**Product**
A freestanding folding clothes drying rack for indoor use. Its width can be set to suit the room and the wash.

**Who it is for**
People in small flats with no garden or dryer. They dry a full machine load indoors, then want the rack out of sight.

**Goals and targets**
- Folded, it lies on the shelf of a common 700 mm cupboard (660 mm wide and 560 mm deep inside) and takes up at most 150 mm of height.
- Drawn out, it takes a 1,000 mm wide bath sheet without folding it.
- At least 10 m of drying length.
- Top rails 900 to 1,100 mm above the floor, so nobody stoops to hang the heavy things.
- Depth in use at most 450 mm.
- Carries 10 kg of wet washing spread over the rails; nothing yields at 1.5 times that.
- A rail with 1 kg spread along it sags no more than 10 mm.
- At most 3 kg, to be carried in one hand.

**Handling**
- One person sets the width with at most 60 N, wherever they take hold, and it stays as set.
- It locks when fully open, without tools. The lock opens with at most 40 N, and not when the rack is lifted.
- Good for 2,000 openings.

**Environment**
- Damp bathrooms and dripping laundry: no rust marks on clothes.
- Tiled and wooden floors: no scratches.

**Business**
- 100,000 a year.
- Works cost 10 euros, for a shelf price of 35 euros.

**Maker**
A household-goods firm with plastics, sheet, wire and tube shops, presses, welding, turning, painting and packing. Regular suppliers cover castings, extrusions, plating, cold-formed parts, wood, textiles and catalogue hardware.

---

**What the cupboard and the bath sheet fix**

The rack must be under 660 mm wide in the cupboard and give 1,000 mm of clear rail in use, so the rails have to telescope. Three-part rails would overlap generously but add a tube and a joint to every rail, which I avoid for the sake of the 10 euro cost. I take two tubes: an outer rail of 582 mm and an inner rail of 568 mm. Closed, the rack measures 646 mm over the frames and 650 mm over the screw heads, leaving about 5 mm a side. Drawn out it is 1,080 mm wide, with 1,012 mm clear between the rail sockets. The tubes then still overlap by 124 mm. Tubes 20 mm shorter would leave room for fingers at the sides, but would overlap by only 84 mm and bind, and I return to that in the check.

Ten metres at 1,012 mm a rail needs ten rails.

**Three crosses a side**

One tall cross per side is the simplest frame, but its bars would be at least 900 mm long, and the diagonal of the cupboard shelf is only 866 mm. The frame must therefore be a stack of scissor crosses.

Two crosses offer six pivots for rails. Four more rails would have to lie across the top, 80 mm apart even at the full 450 mm depth, and wet towels would touch. Three crosses offer nine pivots. Two more rails on top make eleven, 113 mm apart up there, and 11.1 m in all.

With 470 mm between end pivots and the links at 44°, a cross is 338 mm deep and 326 mm high. The top rails stand at 989 mm. Folded to 2.75°, the pack is about 520 mm long and 112 mm thick, shelf included.

**The top shelf is the lock**

All three crosses open and close together, so fixing the span of one fixes them all, and the tie force is the same at any of them. A separate stay would add parts. The two extra top rails need arms to carry them anyway, so those arms become the ties. They swing about the rear top rail and hook onto a pin at each front top corner.

I size for 120 N of washing, about a fifth more than the 10 kg asked for. That is 60 N a side, at a mean height of 677 mm. The tie force is 60 × 677 / 326 × cot 44° = 129 N, and the rack's own weight brings it to about 150 N.

The hook is PA6-GF30. Over the pin its tongue is 7.4 × 4.5 mm, and pull and bending give about 27 MPa at 150 N. Its tooth is undercut by 6°, so load holds it down, and a barb on a spring finger clicks under the pin. A plastic head on the top link guides the tongue in and covers the end of the front top rail. If the rack isn't fully raised, a deep heel on the hook rests on the head and the shelf stands visibly proud.

**Thin tube, because steel is the cost**

The top cross works hardest. At 15 kg the tie pulls about 184 N at 163 mm above the crossing. Less the relief from the load on top, that bends the link with 27 N m. A flat-sided 20 × 12 mm tube with 0.4 mm wall has a section modulus of 110 mm³ at the pivot hole, which gives about 255 MPa with the axial force, against 355 MPa for S355. A 0.3 mm wall would reach about 340 MPa. A 0.5 mm wall would add 0.29 kg of steel to every rack, so cost settles on 0.4 mm. A 0.8 mm wall would add 1.1 kg and break the 3 kg limit.

The rails are 12 and 10 mm tube with 0.3 mm wall. With 1 kg spread along it, a full-width rail sags about 6 mm, play included. Rails of 10 and 8 mm would sag about 10 mm, with no reserve.

**Rails that hold their width without clamps**

Eleven clamps would be dear and tedious to set. Instead each inner rail carries a slider of acetal with PTFE on its buried end, with four spring fingers that rub in the outer rail. A sleeve of the same plastic on the outer rail's mouth guides the inner rail. At full width the slider's collar meets a bead rolled into the outer rail; at least width the sleeve meets the opposite socket.

**One screw makes pivot and rail joint**

Each rail ends in a steel nut, crimped in. A 5 mm shoulder screw passes through the frame bars and a plastic socket and seats on that nut. Screw and rail become one bar, so side sway passes this joint through steel. The shoulder is as long as the bare stack; without it, 1 N m of tightening (about 1,250 N of clamping) would squeeze the thin tubes and stiffen the pivots. Nylon washers keep the painted bars apart. So short a joint loses its preload as it settles, and the turning links could undo it, so the screws come pre-coated with thread lock.

**Processes at 100,000 a year**

- **Frame bars:** 1.4 million a year, with 40 cross holes per rack. The holes are punched in the strip, which is then rolled and welded into tube, cut and powder coated. This asks for one section, one hole size and closed ends. The coated arms are then printed with a warning.
- **Rails:** sawn and powder coated, then beaded and crimped. The coat must bear forming.
- **Plastic parts:** injection moulded, with even walls and draft. Caps and heads are PP. Feet are HDPE, which is soft and slides easily, to spare the floor.
- **Nuts and screws:** cold formed and zinc plated, all M4 with one 2.5 mm key.
- **Bought:** semi-tubular 5 × 15 rivets for the hooks, and M5 nylon washers.

**Putting it together**

1. Crimp slider and nut into each inner rail. Pass it nut first through its outer rail, crimp in the outer nut and snap on the sleeve.
2. Press caps and feet into the bars, push the heads onto the top links, and rivet the hooks into the arms.
3. Lay the eleven rails in a comb. On each side add sockets, inner bars, arm, washers and outer bars, then drive eleven screws.
4. Open, lock, draw out, fold and pack.

**Check against the brief**

- **Cupboard:** met. About 650 × 520 × 112 mm. That leaves 5 mm a side, so it is drawn out by its front edge.
- **Bath sheet:** met, 1,012 mm clear.
- **Drying length:** met, 11.1 m.
- **Top rails:** met, 989 mm.
- **Depth:** met, 388 mm.
- **10 kg, and 1.5 times that:** met by calculation for the frame bars, about 255 MPa against 355 MPa. The rails reach about 80 MPa with 15 kg spread over them. The hook's tongue reaches 27 × 184 / 150 = 33 MPa, against about 100 MPa for damp PA6-GF30; its creep under a wash left hanging is to be tested. The two bars at each pivot load its screw 13 mm apart and so bend it, which is still to be tested. Leaning on the loaded shelf can bend the frame, and 3 kg at one point of a fully drawn rail brings it to yield. Whoever leans there could fall with it, and a wall thick enough to bear a person would break the 3 kg limit, so a warning not to lean on the rack is printed in white on the outer face of both arms, between their two middle screws.
- **Sag:** met by calculation, about 6 mm.
- **Mass:** met, about 2.5 kg. Nothing in the model but the drag of the pivots holds the folded pack shut, so carrying it in one hand has to be tried, and a clip added if it falls open.
- **Setting the width:** missed in part. I estimate 17.5 N when the frames are held at mid-height, against 25 N with plain acetal, still to be tested. Pulled by the top arms near full width, the frames cock and the rails tend to bind. The arms are 312 mm above the rails' mean height and the guides stand about 139 mm apart, so plain acetal, with a friction of 0.2, would lose 2 × 0.2 × 312 / 139 = 90% of the pull to binding. Sliders and sleeves are therefore of acetal with PTFE; at a friction of 0.14 the loss is 63%, and I estimate 17.5 / (1 − 0.63) = 47 N. With tubes 20 mm shorter the guides would stand only 99 mm apart, and the pull would be about 150 N. Whether a pull at the arms stays under 60 N has to be tested. Pulled by the lowest crossings, 505 mm below the mean height, the rails still jam near full width, as 2 × 0.14 × 505 / 139 comes to 102%. The cure for that is still to be worked out: would the buyer pay for three-part rails? Whether the friction keeps the width as set is also to be tested.
- **Locking when open:** met with the barb. The hooks click under the pins as the shelf is pressed down. The latch must click in by itself too, which is to be tested.
- **Opening the lock:** missed in part. With the rack empty I estimate 22 to 31 N for one hook, but 44 to 62 N for both at once, and about 43 N for one hook whose nylon is still dry from the mould. Its cure is the latch below.
- **Lock holds when lifted:** missed with a slippery barb, else to be tested. Lifting a loaded rack by the middle of its arms asks about 17 N of each barb, and a slippery barb may hold only 15 N. A loaded rack should be carried by its top corners. A stronger barb would be harder to open. If one slips, the rack can fold on the carrier's hands. A thumb latch on each hook must replace the barb, so that a firm hold no longer makes opening hard; it must sit where a hand carrying the rack by its top corners can't press it. It adds cost, and its release has to be tested against the 40 N, and its hold by lifting a loaded rack.
- **2,000 openings:** to be tested, above all the thread lock.
- **Rust marks:** to be tested, at the rolled beads where the coat is stretched, and at the rails' mouths, since powder hardly reaches into their bores.
- **Floors:** to be tested with the HDPE feet.
- **Works cost:** not costed. Before release it must be worked out against the 10 euros, with the latch and the cure for the low pull included. The thin walls, the clampless rails, the shared screws and the shelf that doubles as lock all serve it.

The model that follows still lacks the latch and a cure for the low pull. I won't release it without them.

design.py (build123d, millimetres) builds the pieces and their assembly, and ends with product, the parts list, where each made piece names the folder of its shop programs. Its other words: bodies: what moves as one, the first standing still; joins: how the copies of a body hold; joints: a tree, each at 0 in the pose drawn; stops: copies that meet at the end of a range; loops: pins that close a linkage; followers: pushed along until they touch; order: each copy with the way it comes from, and how far; show: about six seconds of the product at work; set: formed after fitting; limbs: a latch, tab or flap that bends as part of its piece; carries: the load of its use; yearly: how many are made in a year; spec: the ratings, loads, sizes and flows of such a product.

FILE: design.py
"""Telescopic accordion clothes drying rack: two scissor frames, eleven sliding rails and a locking shelf."""
from math import cos, radians, sin, sqrt, tan

from build123d import *


# Scissor frames
TUBE_W, TUBE_T, TUBE_R = 20, 12, 4
TUBE_WALL = 0.4
PITCH = 470  # between a link's end holes
OVERHANG = 22  # from an end hole to the end of the tube
LEG_DROP = 230  # from the crossing to the lower end of a leg
ANGLE = 44  # of the links when locked
FOLDED, STEEPEST = 2.75, 86.75  # of the links when folded and when pulled right up
TIERS = 3
WIDTH, WIDTH_MAX = 750, 1080  # over the outer links: as it stands, and drawn right out

# Shoulder screws, rail nuts, rivets and washers
PIN_D, PIN_HEAD, HOLE = 5, 8, 5.2  # shank and head of screws and rivets, and their holes
SCREW_CROWN, RIVET_CROWN = 2.2, 1.5
KEY, KEY_DEEP = 2.5, 1.5  # socket for an ISO 2936 hexagon key
THREAD, THREAD_PITCH, NECK_D, NECK_L = 4, 0.7, 3.55, 1  # M4, and the plain neck under the shoulder
NUT_L, NUT_PLAY, NUT_MOUTH, MOUTH_L = 8, 0.1, 4.2, 1.5  # the plain mouth clears the screw's neck
LOCK_AT, LOCK_L = 1, 5  # from a screw's tip, and long: a band of dry, low-strength thread lock, DIN 267-27; left plain like the thread
KNURL_PITCH, KNURL_W = 0.5, 3  # straight knurl, DIN 82 RAA, on the floor of a nut's groove; left plain like a thread
ROLL_D, ROLL_H, RIVET_BORE, RIVET_DEEP = 7.5, 1, 3.5, 1  # the rivet's hollow tip, rolled over
WASHER_BORE, WASHER_D, WASHER_T = 5.3, 10, 1  # black nylon, between the links
END_PLAY = 0.3  # at a sawn end whose fitting is located by a rivet or screw

# Rails
OUTER_D, INNER_D, OUTER_L = 12, 10, 582
RAIL_WALL, INNER_L = 0.3, 568
BEAD_DEEP, BEAD_R, GROOVE_W = 0.45, 5, 3.9  # rolled beads: the pull-out stop, and the crimps into the grooves of nuts and slider
KEEPER_DEEP, KEEPER_R, KEEPER_AT = 0.3, 1.5, 6  # a narrow bead near the outer rail's mouth, which the sleeve clicks into at any angle

# Mouldings
DRAFT, EDGE = 0.5, 0.8
GRIP, SLIP, LEAD = 0.25, 0.35, 0.4  # across: interference of ribs, and room round a bare rail for its coat; lead-in
RIB_W, RIB_L, RAMP, RAMP_ANGLE, PLAY = 1.6, 9, 1.5, 12, 0.1  # ribs of caps and feet
FLOOR, SOLE, HEAD_WALL = 2, 2.2, 1.5  # walls of a socket's floor, a foot's sole and a head
SOCKET_L, SOCKET_WALL = 9, 1.8
SLEEVE_D, SLEEVE_L = 14.5, 28
LIP, LIP_BORE, RIB_ARC, PIP_PLAY = 3, INNER_D + 0.4, 30, 0.06  # the sleeve's lip guides the coated inner rail
SLIDER_D, SLIDER_L, SLIDER_WALL = 11.1, 15, 1.4
COLLAR, SLIT, PAD, PRELOAD = 3, 1.4, 3, 0.2  # the slider's stop collar and four spring fingers
CAP_T, CAP_RIM = 2.5, 0.3  # caps and feet stand a little proud of the tube
PLUG_L, PLUG_WALL, RIB_Y = 11, 1.6, 4  # shank of caps and feet
FOOT_L, TOE_R = 18, 1
HEAD_BELOW, HEAD_R, HEAD_ARCH = 28, 3, 7
HEAD_PLAY, HEAD_SLOT, LINK_SLOT, SLOT_BELOW = 0.55, 7, 8, 17  # room round the link at the head's mouth, and the hook's way in
FUNNEL_W, FUNNEL_H = 3, 4  # at its narrow end, inside the head
HOOK_NECK, HOOK_RIVET, HOOK_GAP = 38, 51, 0.6  # from the catch pin to the arm's tube and to its rivet; room at the head
HOOK_SHANK, HOOK_WALL, HOOK_PLAY = 24, 2, 0.15
TONGUE_T, TONGUE_TIP, BEVEL = 4.5, 2, 2.5  # the hook's tongue is bevelled to find the slot
NOSE, TOOTH, UNDERCUT, NOTCH, NOTCH_PLAY = 7, 10.5, 6, 5.1, 0.6
THROAT, HEEL_FRONT, HEEL_BACK, HEEL_DEEP = 1.5, 5.5, 16, 20  # the heel keeps the tooth from dropping behind the pin
FINGER_T, FINGER_ROOT, FINGER_GAP = 3, 16, 1  # the spring finger rises from the heel, and is backed after its gap
BARB, BARB_AT, BARB_RAMP = 0.7, 1.8, 5.5  # about 22 N lift one hook off

SIN, COS, TAPER = sin(radians(ANGLE)), cos(radians(ANGLE)), tan(radians(DRAFT))
SPAN, RISE = PITCH * COS, PITCH * SIN  # of one cross
LOWEST = (LEG_DROP + FOOT_L) * SIN  # height of the lowest crossing
TOP = LOWEST + (TIERS - 0.5) * RISE
LINK_END, ARM_END = PITCH / 2 + OVERHANG, SPAN - HOOK_NECK - END_PLAY
LINK_HOLES, SHELF_HOLES = (-PITCH / 2, 0, PITCH / 2), (SPAN / 3, 2 * SPAN / 3)
ARM_HOLES = (0, *SHELF_HOLES, SPAN - HOOK_RIVET)
FRAME = 2 * TUBE_T + WASHER_T
WIDTH_MIN = 2 * FRAME + FLOOR + OUTER_L + LIP + SOCKET_L
OUTER_BORE, INNER_BORE = OUTER_D - 2 * RAIL_WALL, INNER_D - 2 * RAIL_WALL
CRIMP_AT, CATCH = NUT_L / 2, (SLIDER_D - OUTER_BORE) / 2 + BEAD_DEEP
STOP_AT = WIDTH_MAX - 2 * (FRAME + FLOOR) - INNER_L + sqrt(CATCH * (2 * BEAD_R - CATCH))
HEAD_SKIN = HEAD_PLAY + HEAD_WALL
CHEEK, HEAD_TOP = TUBE_T / 2 + HEAD_SKIN, OVERHANG + END_PLAY + HEAD_WALL  # of a head, from the catch pin's middle
# A shoulder is as long as its bare stack, so it can't crush the tubes; their coats nip a pivot to a drag of about 0.2 N m
SHOULDERS = {"Pivot screw": FRAME + FLOOR, "Shelf screw": TUBE_T + FLOOR, "Catch pin": CHEEK + TUBE_T / 2 + FLOOR}
SOLE_PLANE = Plane((0, 0, FOOT_L), z_dir=(0, -COS, SIN))  # lies on the floor when the rack is locked
LINK_EDGE = Plane((0, 0, 0), x_dir=(1, 0, 0), z_dir=(0, -COS, SIN))  # the head link's middle as the hook sees it, z toward its lower edge
HOOK_FACE = LINK_EDGE.offset(-TUBE_W / 2 - HEAD_SKIN - HOOK_GAP)  # faces the head
ON_BASE = (Align.CENTER, Align.CENTER, Align.MIN)


def section(inset=0):
    """The outline of the frame tube, set in all round."""
    return RectangleRounded(TUBE_T - 2 * inset, TUBE_W - 2 * inset, TUBE_R - inset)


def frame_tube(start, end, holes):
    with BuildPart() as tube:
        with BuildSketch(Plane.XY.offset(start)):
            section()
            offset(amount=-TUBE_WALL, mode=Mode.SUBTRACT)
        extrude(amount=end - start)
        with BuildSketch(Plane.YZ), Locations([(0, z) for z in holes]):
            Circle(HOLE / 2)
        extrude(amount=TUBE_T, both=True, mode=Mode.SUBTRACT)
    return tube.part


def make_link():
    return frame_tube(-LINK_END, LINK_END, LINK_HOLES)


def make_leg():
    return frame_tube(-LEG_DROP, LINK_END, LINK_HOLES[1:])


def make_arm():
    """A warning not to lean on the rack is printed in white on the outer face, between the two shelf holes; left plain like a thread."""
    return frame_tube(-OVERHANG, ARM_END, ARM_HOLES)


def make_head_link():
    with BuildPart() as link:
        add(make_link())
        with BuildSketch(Plane.XZ), Locations((0, LINK_END)):
            RectangleRounded(LINK_SLOT, 2 * (OVERHANG + SLOT_BELOW + HEAD_WALL), 1)
        extrude(amount=-TUBE_W, mode=Mode.SUBTRACT)
    return link.part


def rail(d, length, beads=()):
    """A round tube with beads rolled inward; each is (place, depth, radius)."""
    with BuildPart() as tube:
        with BuildSketch(Plane.XZ):
            with Locations((d / 2 - RAIL_WALL, 0)):
                Rectangle(RAIL_WALL, length, align=Align.MIN)
            for z, depth, radius in beads:
                with Locations((d / 2 - RAIL_WALL - depth + radius, z)):
                    Circle(radius)
                    Circle(radius - RAIL_WALL, mode=Mode.SUBTRACT)
            Rectangle(d / 2, length, align=Align.MIN, mode=Mode.INTERSECT)
        revolve(axis=Axis.Z)
    return tube.part


def make_inner_rail():
    """Crimped onto its nut at one end and its slider at the other."""
    return rail(INNER_D, INNER_L, [(z, BEAD_DEEP, BEAD_R) for z in (CRIMP_AT, INNER_L - CRIMP_AT)])


def make_outer_rail():
    """Stop and keeper are rolled first, on a mandrel; the inner rail then goes in at the far end, and the nut is crimped in behind it."""
    return rail(OUTER_D, OUTER_L, [(CRIMP_AT, BEAD_DEEP, BEAD_R), (STOP_AT, BEAD_DEEP, BEAD_R), (OUTER_L - KEEPER_AT, KEEPER_DEEP, KEEPER_R)])


def crimp_shank(bore):
    """The skin of what is crimped into a rail, as (r, z) from the rail's end inward: a groove and a lead-in."""
    skin, root = (bore - NUT_PLAY) / 2, bore / 2 - BEAD_DEEP
    near, far = CRIMP_AT - GROOVE_W / 2, CRIMP_AT + GROOVE_W / 2
    return [(skin, 0), (skin, near), (root, near), (root, far), (skin, far), (skin, NUT_L - LEAD), (skin - LEAD, NUT_L)]


def rail_nut(bore):
    """Tapped M4; the screw's shoulder seats on its face, so that screw and rail become one stiff bar.
    The groove's floor is knurled: its teeth bite into the rail's crimp, and keep the nut from turning with the screw."""
    with BuildPart() as nut:
        with BuildSketch(Plane.XZ):
            Polygon(*crimp_shank(bore), (THREAD / 2, NUT_L), (THREAD / 2, MOUTH_L), (NUT_MOUTH / 2, MOUTH_L), (NUT_MOUTH / 2, 0), align=None)
        revolve(axis=Axis.Z)
    return nut.part


def make_outer_nut():
    return rail_nut(OUTER_BORE)


def make_inner_nut():
    return rail_nut(INNER_BORE)


def rail_seat(mouth, rail_d, depth):
    """The bore that a coated rail slips into, with a lead-in."""
    bottom = (rail_d + SLIP) / 2
    guide = bottom + (depth - LEAD) * TAPER
    with BuildPart() as bore:
        with BuildSketch(Plane.XZ):
            Polygon((0, 0), (guide + LEAD, 0), (guide, LEAD), (bottom, depth), (0, depth), align=None)
        revolve(axis=Axis.Z)
    return mouth * bore.part


def rail_cup(rail_d):
    with BuildPart() as cup:
        with BuildSketch():
            Circle(rail_d / 2 + SOCKET_WALL)
        extrude(amount=SOCKET_L, taper=DRAFT)
        add(rail_seat(-Plane.XY.offset(SOCKET_L), rail_d, SOCKET_L - FLOOR), mode=Mode.SUBTRACT)
    return cup.part


def socket(rail_d):
    """A cup between rail and frame, which covers the crimp and keeps the rail's end off the paint."""
    with BuildPart() as cup:
        add(rail_cup(rail_d))
        Hole(HOLE / 2)
    return cup.part


def make_left_socket():
    return socket(OUTER_D)


def make_right_socket():
    return socket(INNER_D)


def make_sleeve():
    """Three ribs nip the outer rail's coat, and a round pip on each drops into the keeper bead."""
    nose, lip, crest, depth = SLEEVE_D / 2, LIP_BORE / 2, OUTER_D / 2, SLEEVE_L - LIP
    with BuildPart() as sleeve:
        with BuildSketch(Plane.XZ):
            Polygon((lip + LEAD, 0), (nose + SLEEVE_L * TAPER, 0), (nose, SLEEVE_L - EDGE), (nose - EDGE, SLEEVE_L), (lip, SLEEVE_L), align=None)
        revolve(axis=Axis.Z)
        add(rail_seat(Plane.XY, OUTER_D, depth), mode=Mode.SUBTRACT)
        with BuildSketch(Plane.XZ) as rib:
            with Locations((OUTER_BORE / 2 - KEEPER_DEEP + KEEPER_R, depth - KEEPER_AT)):
                Circle(KEEPER_R - RAIL_WALL - PIP_PLAY)
            Rectangle(crest + EDGE, depth, align=Align.MIN, mode=Mode.INTERSECT)
            Polygon((crest + EDGE, RAMP), (crest + EDGE, depth), (crest, depth), (crest + depth * TAPER, 2 * RAMP), align=None)
        with PolarLocations(0, 3):
            add(revolve(rib.sketch, Axis.Z, RIB_ARC, mode=Mode.PRIVATE))
    return sleeve.part


CREST_R = OUTER_BORE / 2 + PRELOAD
SLIDER_SKIN = [(SLIDER_D / 2, 0), (SLIDER_D / 2, SLIDER_L - PAD), (CREST_R, SLIDER_L - PAD / 2), (SLIDER_D / 2, SLIDER_L)]


def make_slider():
    """Its shank is crimped into the inner rail, its collar is the pull-out stop, and only the pads of its fingers rub in the outer rail."""
    bore, core = SLIDER_D / 2 - SLIDER_WALL, INNER_BORE / 2 - BEAD_DEEP - SLIDER_WALL
    with BuildPart() as slider:
        with BuildSketch(Plane.XZ):
            Polygon(*[(r, -z) for r, z in reversed(crimp_shank(INNER_BORE))], *SLIDER_SKIN,
                    (bore + SLIDER_L * TAPER, SLIDER_L), (bore, COLLAR), (core + NUT_L * TAPER, 0), (core, -NUT_L), align=None)
        revolve(axis=Axis.Z)
        with BuildSketch(-Plane.XY.offset(SLIDER_L)), PolarLocations(0, 2, 0, 180):
            Rectangle(2 * OUTER_D, SLIT)
        extrude(amount=SLIDER_L - COLLAR, taper=DRAFT, mode=Mode.SUBTRACT)
    return slider.part


def plug_shank():
    """The shank of a cap or foot, below z = 0: six ribs with ramped ends grip the tube's bore."""
    sink = TUBE_WALL + (RIB_W - GRIP) / 2
    with BuildPart() as shank:
        with BuildSketch():
            with GridLocations(TUBE_T - 2 * sink, 2 * RIB_Y, 2, 2):
                Rectangle(RIB_W, RIB_W)
            with GridLocations(0, TUBE_W - 2 * sink, 1, 2):
                Rectangle(RIB_W, RIB_W)
        extrude(amount=RAMP - RIB_L)
        extrude(shank.faces().group_by(Axis.Z)[0], RAMP, taper=RAMP_ANGLE)
        with BuildSketch(-Plane.XY):
            section(TUBE_WALL + PLAY)
        extrude(amount=PLUG_L, taper=DRAFT)
    return shank.part


def plug_core(height):
    with BuildPart() as core:
        with BuildSketch(Plane.XY.offset(-PLUG_L)):
            section(TUBE_WALL + PLAY + PLUG_WALL)
        extrude(amount=PLUG_L + height, taper=DRAFT)
    return core.part


def make_end_cap():
    with BuildPart() as cap:
        with BuildSketch():
            section(-CAP_RIM)
        extrude(amount=CAP_T, taper=DRAFT)
        chamfer(cap.faces().sort_by(Axis.Z)[-1].edges(), EDGE)
        add(plug_shank())
        add(plug_core(CAP_T - PLUG_WALL), mode=Mode.SUBTRACT)
    return cap.part


def foot_core():
    return plug_core(2 * FOOT_L).split(SOLE_PLANE.offset(-SOLE), keep=Keep.BOTTOM)


def make_foot():
    with BuildPart() as foot:
        with BuildSketch():
            section(-CAP_RIM)
        extrude(amount=2 * FOOT_L, taper=DRAFT)
        split(bisect_by=SOLE_PLANE, keep=Keep.BOTTOM)
        fillet(foot.faces().filter_by(SOLE_PLANE)[0].edges(), TOE_R)
        add(plug_shank())
        add(foot_core(), mode=Mode.SUBTRACT)
    return foot.part


def head_core():
    with BuildPart() as core:
        with BuildSketch(Plane.XY.offset(-HEAD_BELOW)):
            section(-HEAD_PLAY)
        extrude(amount=HEAD_BELOW + OVERHANG + END_PLAY, taper=DRAFT)
    return core.part


def head_slot():
    """A slot in the head's upper edge, with a funnel whose top end stands upright on the locked rack."""
    floor = Plane.XZ.offset(HEAD_WALL - TUBE_W / 2)
    with BuildPart() as slot:
        with BuildSketch(floor), Locations((0, (OVERHANG - SLOT_BELOW) / 2)):
            Rectangle(HEAD_SLOT, OVERHANG + SLOT_BELOW)
        extrude(amount=-FUNNEL_H)
        with BuildSketch(floor), Locations((0, (HEAD_TOP - EDGE - SLOT_BELOW) / 2)):
            Rectangle(FUNNEL_W, HEAD_TOP - EDGE + SLOT_BELOW - 2 * HEAD_WALL)
        extrude(amount=-FUNNEL_H, taper=-ANGLE)
    return slot.part


def head(inward, rail_d):
    """Covers the top of the head link, guides the hook onto the catch pin and holds the front top rail."""
    with BuildPart() as cover:
        with BuildSketch(Plane.YZ), Locations((0, (HEAD_TOP - HEAD_BELOW) / 2)):
            Rectangle(TUBE_W + 2 * HEAD_SKIN, HEAD_TOP + HEAD_BELOW)
        extrude(amount=CHEEK, both=True, taper=DRAFT)
        fillet(cover.edges().filter_by(Axis.Z).group_by(Axis.Y)[-2], HEAD_ARCH)
        fillet(cover.edges().filter_by(Axis.Z).group_by(Axis.Y)[1], HEAD_R)
        fillet(cover.faces().sort_by(Axis.Z)[-2:].edges().filter_by(lambda edge: edge.length < TUBE_W), EDGE)
        with Locations(Plane((inward * TUBE_T / 2, 0, 0), x_dir=(0, 0, 1), z_dir=(inward, 0, 0))):
            add(rail_cup(rail_d))
        add([head_core(), head_slot()], mode=Mode.SUBTRACT)
        with BuildSketch(Plane.YZ):
            Circle(HOLE / 2)
        extrude(amount=TUBE_T, both=True, mode=Mode.SUBTRACT)
    return cover.part


def make_left_head():
    return head(1, OUTER_D)


def make_right_head():
    return head(-1, INNER_D)


def hook_core():
    with BuildPart() as core:
        with BuildSketch(Plane.XY.offset(-HOOK_NECK - HOOK_SHANK)):
            section(TUBE_WALL + HOOK_PLAY + HOOK_WALL)
        extrude(amount=HOOK_NECK + HOOK_SHANK, taper=DRAFT)
        split(bisect_by=HOOK_FACE.offset(-HOOK_WALL), keep=Keep.BOTTOM)
    return core.part


def tongue_outline():
    """Corner: radius. The catch pin lies at the origin, the first number points to the front and the second up."""
    edge, jaw, lean = TUBE_W / 2, NOTCH / 2, tan(radians(UNDERCUT))
    wall, back, tip = -jaw - NOTCH_PLAY, -HEEL_FRONT - FINGER_T, LEAD + EDGE
    return {(-HOOK_NECK, edge): 0, (NOSE + edge * lean, edge): 4, (NOSE - TOOTH / 2 * lean, -TOOTH / 2): 2, (jaw - TOOTH * lean, -TOOTH): 1,  # tooth
            (jaw + jaw * lean, jaw): PIN_D / 2, (wall, jaw): 2, (wall, FINGER_GAP - tip): 0,  # notch; its rear wall takes a push
            (back - FINGER_GAP, FINGER_GAP - tip): 0.5, (back - 2 * FINGER_GAP, -FINGER_ROOT): 0.9, (back, -FINGER_ROOT): 0.9,  # slit
            (-HEEL_FRONT, -2 * BARB_AT): 0.5, (back, -BARB_AT - tip): 0.5, (back, -tip): 0.5,  # finger, and the spur that backs it
            (-jaw + LEAD / 2, -tip): 0, (BARB - jaw, -BARB_AT): 0, (-jaw - BARB, -BARB_RAMP): 0, (-HEEL_FRONT, -FINGER_ROOT): 0,  # barb
            (back + FINGER_GAP, -HEEL_DEEP): 2, (-HEEL_BACK, -HEEL_DEEP): 4, (-HEEL_BACK, -THROAT): 1, (-HOOK_NECK, -THROAT): 0}  # heel


def hook_tongue():
    keel = TUBE_W / 2 - 2 * LEAD
    with BuildPart() as tongue:
        with BuildSketch(Plane.ZY) as outline:
            Polygon(*tongue_outline(), align=None)
            for corner, radius in tongue_outline().items():
                if radius:
                    fillet(outline.vertices().sort_by_distance(corner)[0], radius)
        extrude(amount=TONGUE_T / 2, both=True)
        with BuildSketch(LINK_EDGE.rotated((-90, 0, 0))):
            Polygon((TONGUE_TIP / 2, -keel), (TONGUE_T / 2, BEVEL - keel), (TONGUE_T / 2, -keel), align=None)
            mirror(about=Plane.YZ)
        extrude(amount=HOOK_NECK, both=True, mode=Mode.SUBTRACT)
    return tongue.part


def make_hook():
    """The catch pin lies along x through the origin; z points to the front and y up."""
    with BuildPart() as hook:
        with BuildSketch(Plane.XY.offset(-HOOK_NECK)):
            section()
        extrude(amount=HOOK_NECK)
        split(bisect_by=HOOK_FACE, keep=Keep.BOTTOM)
        with BuildSketch(Plane.XY.offset(-HOOK_NECK)):
            section(TUBE_WALL + HOOK_PLAY)
        extrude(amount=-HOOK_SHANK)
        add(hook_tongue())
        add(hook_core(), mode=Mode.SUBTRACT)
        with BuildSketch(Plane.YZ), Locations((0, -HOOK_RIVET)):
            Circle(HOLE / 2)
        extrude(amount=TUBE_T, both=True, mode=Mode.SUBTRACT)
    return hook.part


def shoulder_screw(shoulder):
    """The head bears on z = 0, and the shoulder seats on a rail nut, tightened to 1 N m.
    The thread is pre-coated with thread lock, so that the links that turn on the screw can't work it loose."""
    rim, tip = (PIN_HEAD / 2, SCREW_CROWN / 4), -shoulder - NUT_L
    with BuildPart() as screw:
        with BuildSketch(Plane.XZ):
            with BuildLine():
                TangentArc((0, SCREW_CROWN), rim, tangent=(1, 0))
                Polyline(rim, (PIN_HEAD / 2, 0), (PIN_D / 2, 0), (PIN_D / 2, -shoulder), (NECK_D / 2, -shoulder), (NECK_D / 2, -shoulder - NECK_L),
                         (THREAD / 2, -shoulder - NECK_L), (THREAD / 2, tip + LEAD), (THREAD / 2 - LEAD, tip), (0, tip), (0, SCREW_CROWN))
            make_face()
        revolve(axis=Axis.Z)
        with BuildSketch(Plane.XY.offset(SCREW_CROWN)):
            RegularPolygon(KEY / 2, 6, major_radius=False)
        extrude(amount=-KEY_DEEP, mode=Mode.SUBTRACT)
    return screw.part


def make_pivot_screw():
    return shoulder_screw(SHOULDERS["Pivot screw"])


def make_shelf_screw():
    return shoulder_screw(SHOULDERS["Shelf screw"])


def make_catch_pin():
    return shoulder_screw(SHOULDERS["Catch pin"])


def make_hook_rivet():
    """A semi-tubular rivet, as set: the head bears on z = 0, the rolled tip on the far side of the arm."""
    rim = (PIN_HEAD / 2, RIVET_CROWN / 4)
    with BuildPart() as rivet:
        with BuildSketch(Plane.XZ):
            with BuildLine():
                TangentArc((0, RIVET_CROWN), rim, tangent=(1, 0))
                Polyline(rim, (PIN_HEAD / 2, 0), (PIN_D / 2, 0), (PIN_D / 2, -TUBE_T), (ROLL_D / 2, -TUBE_T))
                SagittaArc((ROLL_D / 2, -TUBE_T), (RIVET_BORE / 2, -TUBE_T), ROLL_H)
                Polyline((RIVET_BORE / 2, -TUBE_T), (0, RIVET_DEEP - TUBE_T), (0, RIVET_CROWN))
            make_face()
        revolve(axis=Axis.Z)
    return rivet.part

def make_washer():
    with BuildPart() as washer:
        Cylinder(WASHER_D / 2, WASHER_T, align=ON_BASE)
        Hole(WASHER_BORE / 2)
    return washer.part


# Where everything stands. A body is one bar of a frame with all that is fast to it.
SIDES = {"left": -1, "right": 1}
INNER_X, OUTER_X = WIDTH / 2 - FRAME + TUBE_T / 2, WIDTH / 2 - TUBE_T / 2
SLOPE, TURNED = Rot(90 - ANGLE, 0, 0), Rot(0, 180, 0)
UPPER_CAP, LOWER_CAP = ("End cap", Pos(0, 0, LINK_END)), ("End cap", Pos(0, 0, -LINK_END) * TURNED)
FOOT, PLUGS = ("Foot", Pos(0, 0, -LEG_DROP) * TURNED), ("End cap", "Foot")
HALF_RAILS = {"left": ("Outer rail", "Outer nut", "Sleeve", OUTER_L + LIP - SLEEVE_L, "snap"),
              "right": ("Inner rail", "Inner nut", "Slider", INNER_L, "crimp")}
places, bodies, joins, bar_steps = {}, {}, [], {}
kits = {side: {"washers": [], "sockets": [], "screws": [], "rails": []} for side in SIDES}


def put(piece, body, place):
    places.setdefault(piece, []).append(place)
    copy = f"{piece}-{len(places[piece])}"
    bodies.setdefault(body, []).append(copy)
    return copy


def step(copies, way, travel=15):
    return {"put": copies, "from": list(way), "travel": travel}

def bar(piece, body, place, *ends):
    """A tube with what closes its two ends; each end is (piece, place along the tube)."""
    tube = put(piece, body, place)
    bar_steps[body] = [{"put": [tube]}]
    for name, at in ends:
        end = put(name, body, place * at)
        bar_steps[body].append(step([end], (place * at).z_axis.direction, PLUG_L + 1 if name in PLUGS else 62))
        if name in PLUGS:
            joins.append([end, tube, "press"])
    return tube, end


def station(side, body, place, screw):
    """A screw on a rail's axis, with the socket and the half of the rail that it holds."""
    face = place * Rot(0, -90 * SIDES[side], 0) * Pos(0, 0, TUBE_T / 2)  # on the inner face, z toward the other frame
    end, kit = face * Pos(0, 0, FLOOR), kits[side]
    tube, nut, guide, guide_at, fit = HALF_RAILS[side]
    tube, nut, guide = put(tube, body, end), put(nut, body, end), put(guide, body, end * Pos(0, 0, guide_at))
    joins.extend([[nut, tube, "crimp"], [guide, tube, fit]])
    kit["rails"].append((tube, nut, guide))
    kit["screws"].append(put(screw, body, end * Pos(0, 0, -SHOULDERS[screw]) * TURNED))
    if screw != "Catch pin":
        kit["sockets"].append(put(f"{side.title()} socket", body, face))
    if screw == "Pivot screw":
        kit["washers"].append(put("Washer", body, face * Pos(0, 0, -TUBE_T - WASHER_T)))


for side, sign in SIDES.items():
    for tier in range(TIERS):
        piece, lower_end, holes = ("Link", LOWER_CAP, LINK_HOLES) if tier else ("Leg", FOOT, LINK_HOLES[1:])
        body, inner = f"{side} inner {tier}", Pos(sign * INNER_X, 0, LOWEST + tier * RISE) * SLOPE
        if tier < TIERS - 1:
            bar(piece, body, inner, lower_end, UPPER_CAP)
        else:
            *holes, catch = holes
            bar("Head link", body, inner, lower_end, (f"{side.title()} head", Pos(0, 0, catch)))
            station(side, body, inner * Pos(0, 0, catch), "Catch pin")
        for z in holes:
            station(side, body, inner * Pos(0, 0, z), "Pivot screw")
        bar(piece, f"{side} outer {tier}", Pos(sign * OUTER_X, 0, LOWEST + tier * RISE) * Rot(0, 0, 180) * SLOPE, lower_end, UPPER_CAP)
    body, level = f"{side} arm", Pos(sign * INNER_X, SPAN / 2, TOP) * Rot(90, 0, 0)
    tube, hook = bar("Arm", body, level, ("End cap", Pos(0, 0, -OVERHANG) * TURNED), ("Hook", Pos(0, 0, SPAN)))
    pin = put("Hook rivet", body, level * Pos(sign * TUBE_T / 2, 0, ARM_HOLES[-1]) * Rot(0, 90 * sign, 0))
    bar_steps[body].append(step([pin], (sign, 0, 0)))
    joins.append([pin, tube, "stake"])
    station(side, body, level, "Pivot screw")
    for z in SHELF_HOLES:
        station(side, body, level * Pos(0, 0, z), "Shelf screw")


def placed(piece, shape):
    return [place * shape for place in places[piece]]


if __name__ == "__main__":
    assembly = Compound(children=[
        *placed("Leg", make_leg()),  # Leg
        *placed("Link", make_link()),  # Link
        *placed("Head link", make_head_link()),  # Head link
        *placed("Arm", make_arm()),  # Arm
        *placed("Outer rail", make_outer_rail()),  # Outer rail
        *placed("Inner rail", make_inner_rail()),  # Inner rail
        *placed("Sleeve", make_sleeve()),  # Sleeve
        *placed("Slider", make_slider()),  # Slider
        *placed("Left socket", make_left_socket()),  # Left socket
        *placed("Right socket", make_right_socket()),  # Right socket
        *placed("Left head", make_left_head()),  # Left head
        *placed("Right head", make_right_head()),  # Right head
        *placed("Hook", make_hook()),  # Hook
        *placed("End cap", make_end_cap()),  # End cap
        *placed("Foot", make_foot()),  # Foot
        *placed("Outer nut", make_outer_nut()),  # Outer nut
        *placed("Inner nut", make_inner_nut()),  # Inner nut
        *placed("Pivot screw", make_pivot_screw()),  # Pivot screw
        *placed("Shelf screw", make_shelf_screw()),  # Shelf screw
        *placed("Catch pin", make_catch_pin()),  # Catch pin
        *placed("Hook rivet", make_hook_rivet()),  # Hook rivet
        *placed("Washer", make_washer()),  # Washer
    ])


# How it moves. The left frame folds, and each inner bar of the right frame slides on its rails.
def pivot(side, tier, end):
    """The middle of a joint: end is -1 at the front top of that tier's cross, 0 at its crossing, 1 at its rear top."""
    return [SIDES[side] * (WIDTH - FRAME) / 2, end * SPAN / 2, LOWEST + (tier + abs(end) / 2) * RISE]


def hinge(name, on, moves, at, **more):
    return {"name": name, "type": "hinge", "on": on, "moves": moves, "at": at, "axis": [-1, 0, 0], **more}


def slide(name, bar_name, at, **more):
    return {"name": name, "type": "slide", "on": f"left {bar_name}", "moves": f"right {bar_name}", "at": at, "axis": [1, 0, 0], **more}


def loop(first, second, at):
    return {"between": [first, second], "at": at, "axis": [1, 0, 0]}


RAISE, FOLD = 2 * (ANGLE - STEEPEST), 2 * (ANGLE - FOLDED)
NARROW, WIDE = WIDTH_MIN - WIDTH, WIDTH_MAX - WIDTH
# Lifting the shelf 10 degrees lets the rack sink; only the fold's whole range needs it swung back
# The shelf clicks onto the catch pins at 0 and is free above that; below 0 it goes only on the folded pack
# Each holds_by and stop names one pair of those that act: both hooks lock, and all eleven sliders rub and stop
LAID_DOWN, UNHOOKED, SWUNG_BACK, HANGING = -37.15, 20, 140, 264.15
EASED = {"shelf": 1.5, "fold": -0.3}  # the undercut teeth draw the rack up a little as they leave the pins
joints = [hinge("fold", "left inner 0", "left outer 0", pivot("left", 0, 0), range=[RAISE, FOLD], after={"shelf": SWUNG_BACK},
                lifted=True, holds_by=["Hook-1", "Catch pin-1"]),
          slide("width", "inner 0", [0, 0, LOWEST], range=[NARROW, WIDE], holds_by=["Slider-1", "Outer rail-1"]),
          hinge("right fold", "right inner 0", "right outer 0", pivot("right", 0, 0))]
loops = [loop("right outer 2", "right arm", pivot("right", 2, 1))]
for below, tier in enumerate(range(1, TIERS)):
    joints += [hinge(f"left front {tier}", f"left inner {below}", f"left outer {tier}", pivot("left", below, -1)),
               hinge(f"left rear {tier}", f"left outer {below}", f"left inner {tier}", pivot("left", below, 1)),
               slide(f"rails {tier}", f"inner {tier}", [0, 0, LOWEST + tier * RISE]),
               hinge(f"right front {tier}", f"right inner {below}", f"right outer {tier}", pivot("right", below, -1))]
    loops += [*[loop(f"{side} inner {tier}", f"{side} outer {tier}", pivot(side, tier, 0)) for side in SIDES],
              loop(f"right outer {below}", f"right inner {tier}", pivot("right", below, 1))]
joints += [hinge("shelf", "left outer 2", "left arm", pivot("left", 2, 1), range=[LAID_DOWN, HANGING], holds_by="hand"),
           slide("shelf rails", "arm", [0, SPAN / 2, TOP])]


# How it goes together: the finished rails lie in a comb, and a frame is screwed onto each end
def frame_steps(side):
    out, kit = (SIDES[side], 0, 0), kits[side]
    return [*[{"group": body, "steps": steps} for body, steps in bar_steps.items() if body.startswith(side)],
            step(kit["sockets"], out), step([f"@{side} inner {tier}" for tier in range(TIERS)], out), step([f"@{side} arm"], (0, 0, 1), 50),
            step(kit["washers"], out), step([f"@{side} outer {tier}" for tier in range(TIERS)], out), step(kit["screws"], out, 40)]


LEFT, RIGHT = (-1, 0, 0), (1, 0, 0)
rail_groups = [{"group": f"rail {k}", "steps": [{"put": [inner]}, step([slider], LEFT), step([inner_nut], RIGHT), step([outer], RIGHT, WIDTH),
                                               step([outer_nut], LEFT), step([sleeve], RIGHT, 165)]}
               for k, ((outer, outer_nut, sleeve), (inner, inner_nut, slider)) in enumerate(zip(kits["left"]["rails"], kits["right"]["rails"]), 1)]


def made(material, finish, *names, **more):
    return {name: {"folder": name.lower().replace(" ", "_"), "material": material, "finish": finish, **more} for name in names}


STEEL = "structural steel S355"
WIRE = "cold-heading steel C10C"
PAINT, BLACK = "#1c1c20 paint", "#1c1c20 plastic"
NUT_THREAD = {"male": False, "d": THREAD, "pitch": THREAD_PITCH, "from": [0, 0, MOUTH_L], "to": [0, 0, NUT_L]}
product = {
    "name": "Telescopic accordion clothes drying rack",
    "yearly": 100000,
    "pieces": {
        **made(STEEL, PAINT, "Leg", "Link", "Head link", "Arm"),
        **made(STEEL, PAINT, "Outer rail", "Inner rail", set=True),
        **made("PP", BLACK, "Left socket", "Right socket", "Left head", "Right head", "End cap"),
        **made("acetal (POM) with PTFE", BLACK, "Sleeve"),
        **made("acetal (POM) with PTFE", BLACK, "Slider", flexible=True),  # only its fingers bend
        **made("PA6-GF30", BLACK, "Hook"),
        **made("HDPE", BLACK, "Foot"),
        **made(WIRE, "zinc steel", "Outer nut", "Inner nut", threads=[NUT_THREAD]),
        **{name: made(WIRE, "zinc steel", name, threads=[{**NUT_THREAD, "male": True, "from": [0, 0, -length - NECK_L], "to": [0, 0, -length - NUT_L]}])[name]
           for name, length in SHOULDERS.items()},
        "Hook rivet": {"bought": "semi-tubular rivet 5 x 15, oval head, steel", "material": "zinc steel", "finish": "zinc steel", "set": True},
        "Washer": {"bought": "plastic washer M5, 5.3 x 10 x 1, nylon", "material": "nylon", "finish": BLACK},
    },
    "bodies": bodies,
    "joins": joins,
    "joints": joints,
    "loops": loops,
    "limbs": [{"name": f"{side} finger", "of": f"Hook-{k}", "box": [[-TONGUE_T, 1 - FINGER_ROOT, -HEEL_FRONT - FINGER_T - LEAD], [TONGUE_T, -EDGE, 0]],
               "at": [SIDES[side] * INNER_X, HEEL_FRONT + (FINGER_T - SPAN) / 2, TOP - FINGER_ROOT], "axis": [-1, 0, 0], "range": [0, 3.3]}
              for k, side in enumerate(SIDES, 1)],
    "followers": [{"joint": f"{side} finger", "between": [f"Hook-{k}", f"Catch pin-{k}"], "toward": -1} for k, side in enumerate(SIDES, 1)],
    "stops": [{"joint": "width", "at": NARROW, "between": ["Sleeve-1", "Right socket-1"]},
              {"joint": "width", "at": WIDE, "between": ["Slider-1", "Outer rail-1"]},
              {"joint": "shelf", "at": 0, "between": ["Hook-1", "Catch pin-1"]},
              {"joint": "shelf", "at": HANGING, "between": ["Hook-1", "End cap-7"]},
              {"joint": "fold", "at": RAISE, "between": ["Left head-1", "End cap-10"]},
              {"joint": "fold", "at": FOLD, "between": ["Left head-1", "End cap-4"]}],
    "order": [*rail_groups, {"put": [f"@{group['group']}" for group in rail_groups]}, *frame_steps("left"), *frame_steps("right")],
    "carries": [{"on": [tube for kit in kits.values() for tube, nut, guide in kit["rails"]], "newtons": 120}],
    "spec": {"size": [None, 380, 1020], "grams": 2500},
    "show": [{"move": {"width": WIDE}, "seconds": 1.3}, {"move": {"width": NARROW}, "seconds": 1.5},
             {"move": EASED, "seconds": 0.2}, {"move": {"shelf": UNHOOKED}, "seconds": 0.6}, {"move": {"fold": FOLD, "shelf": LAID_DOWN}, "seconds": 2.2}],
}
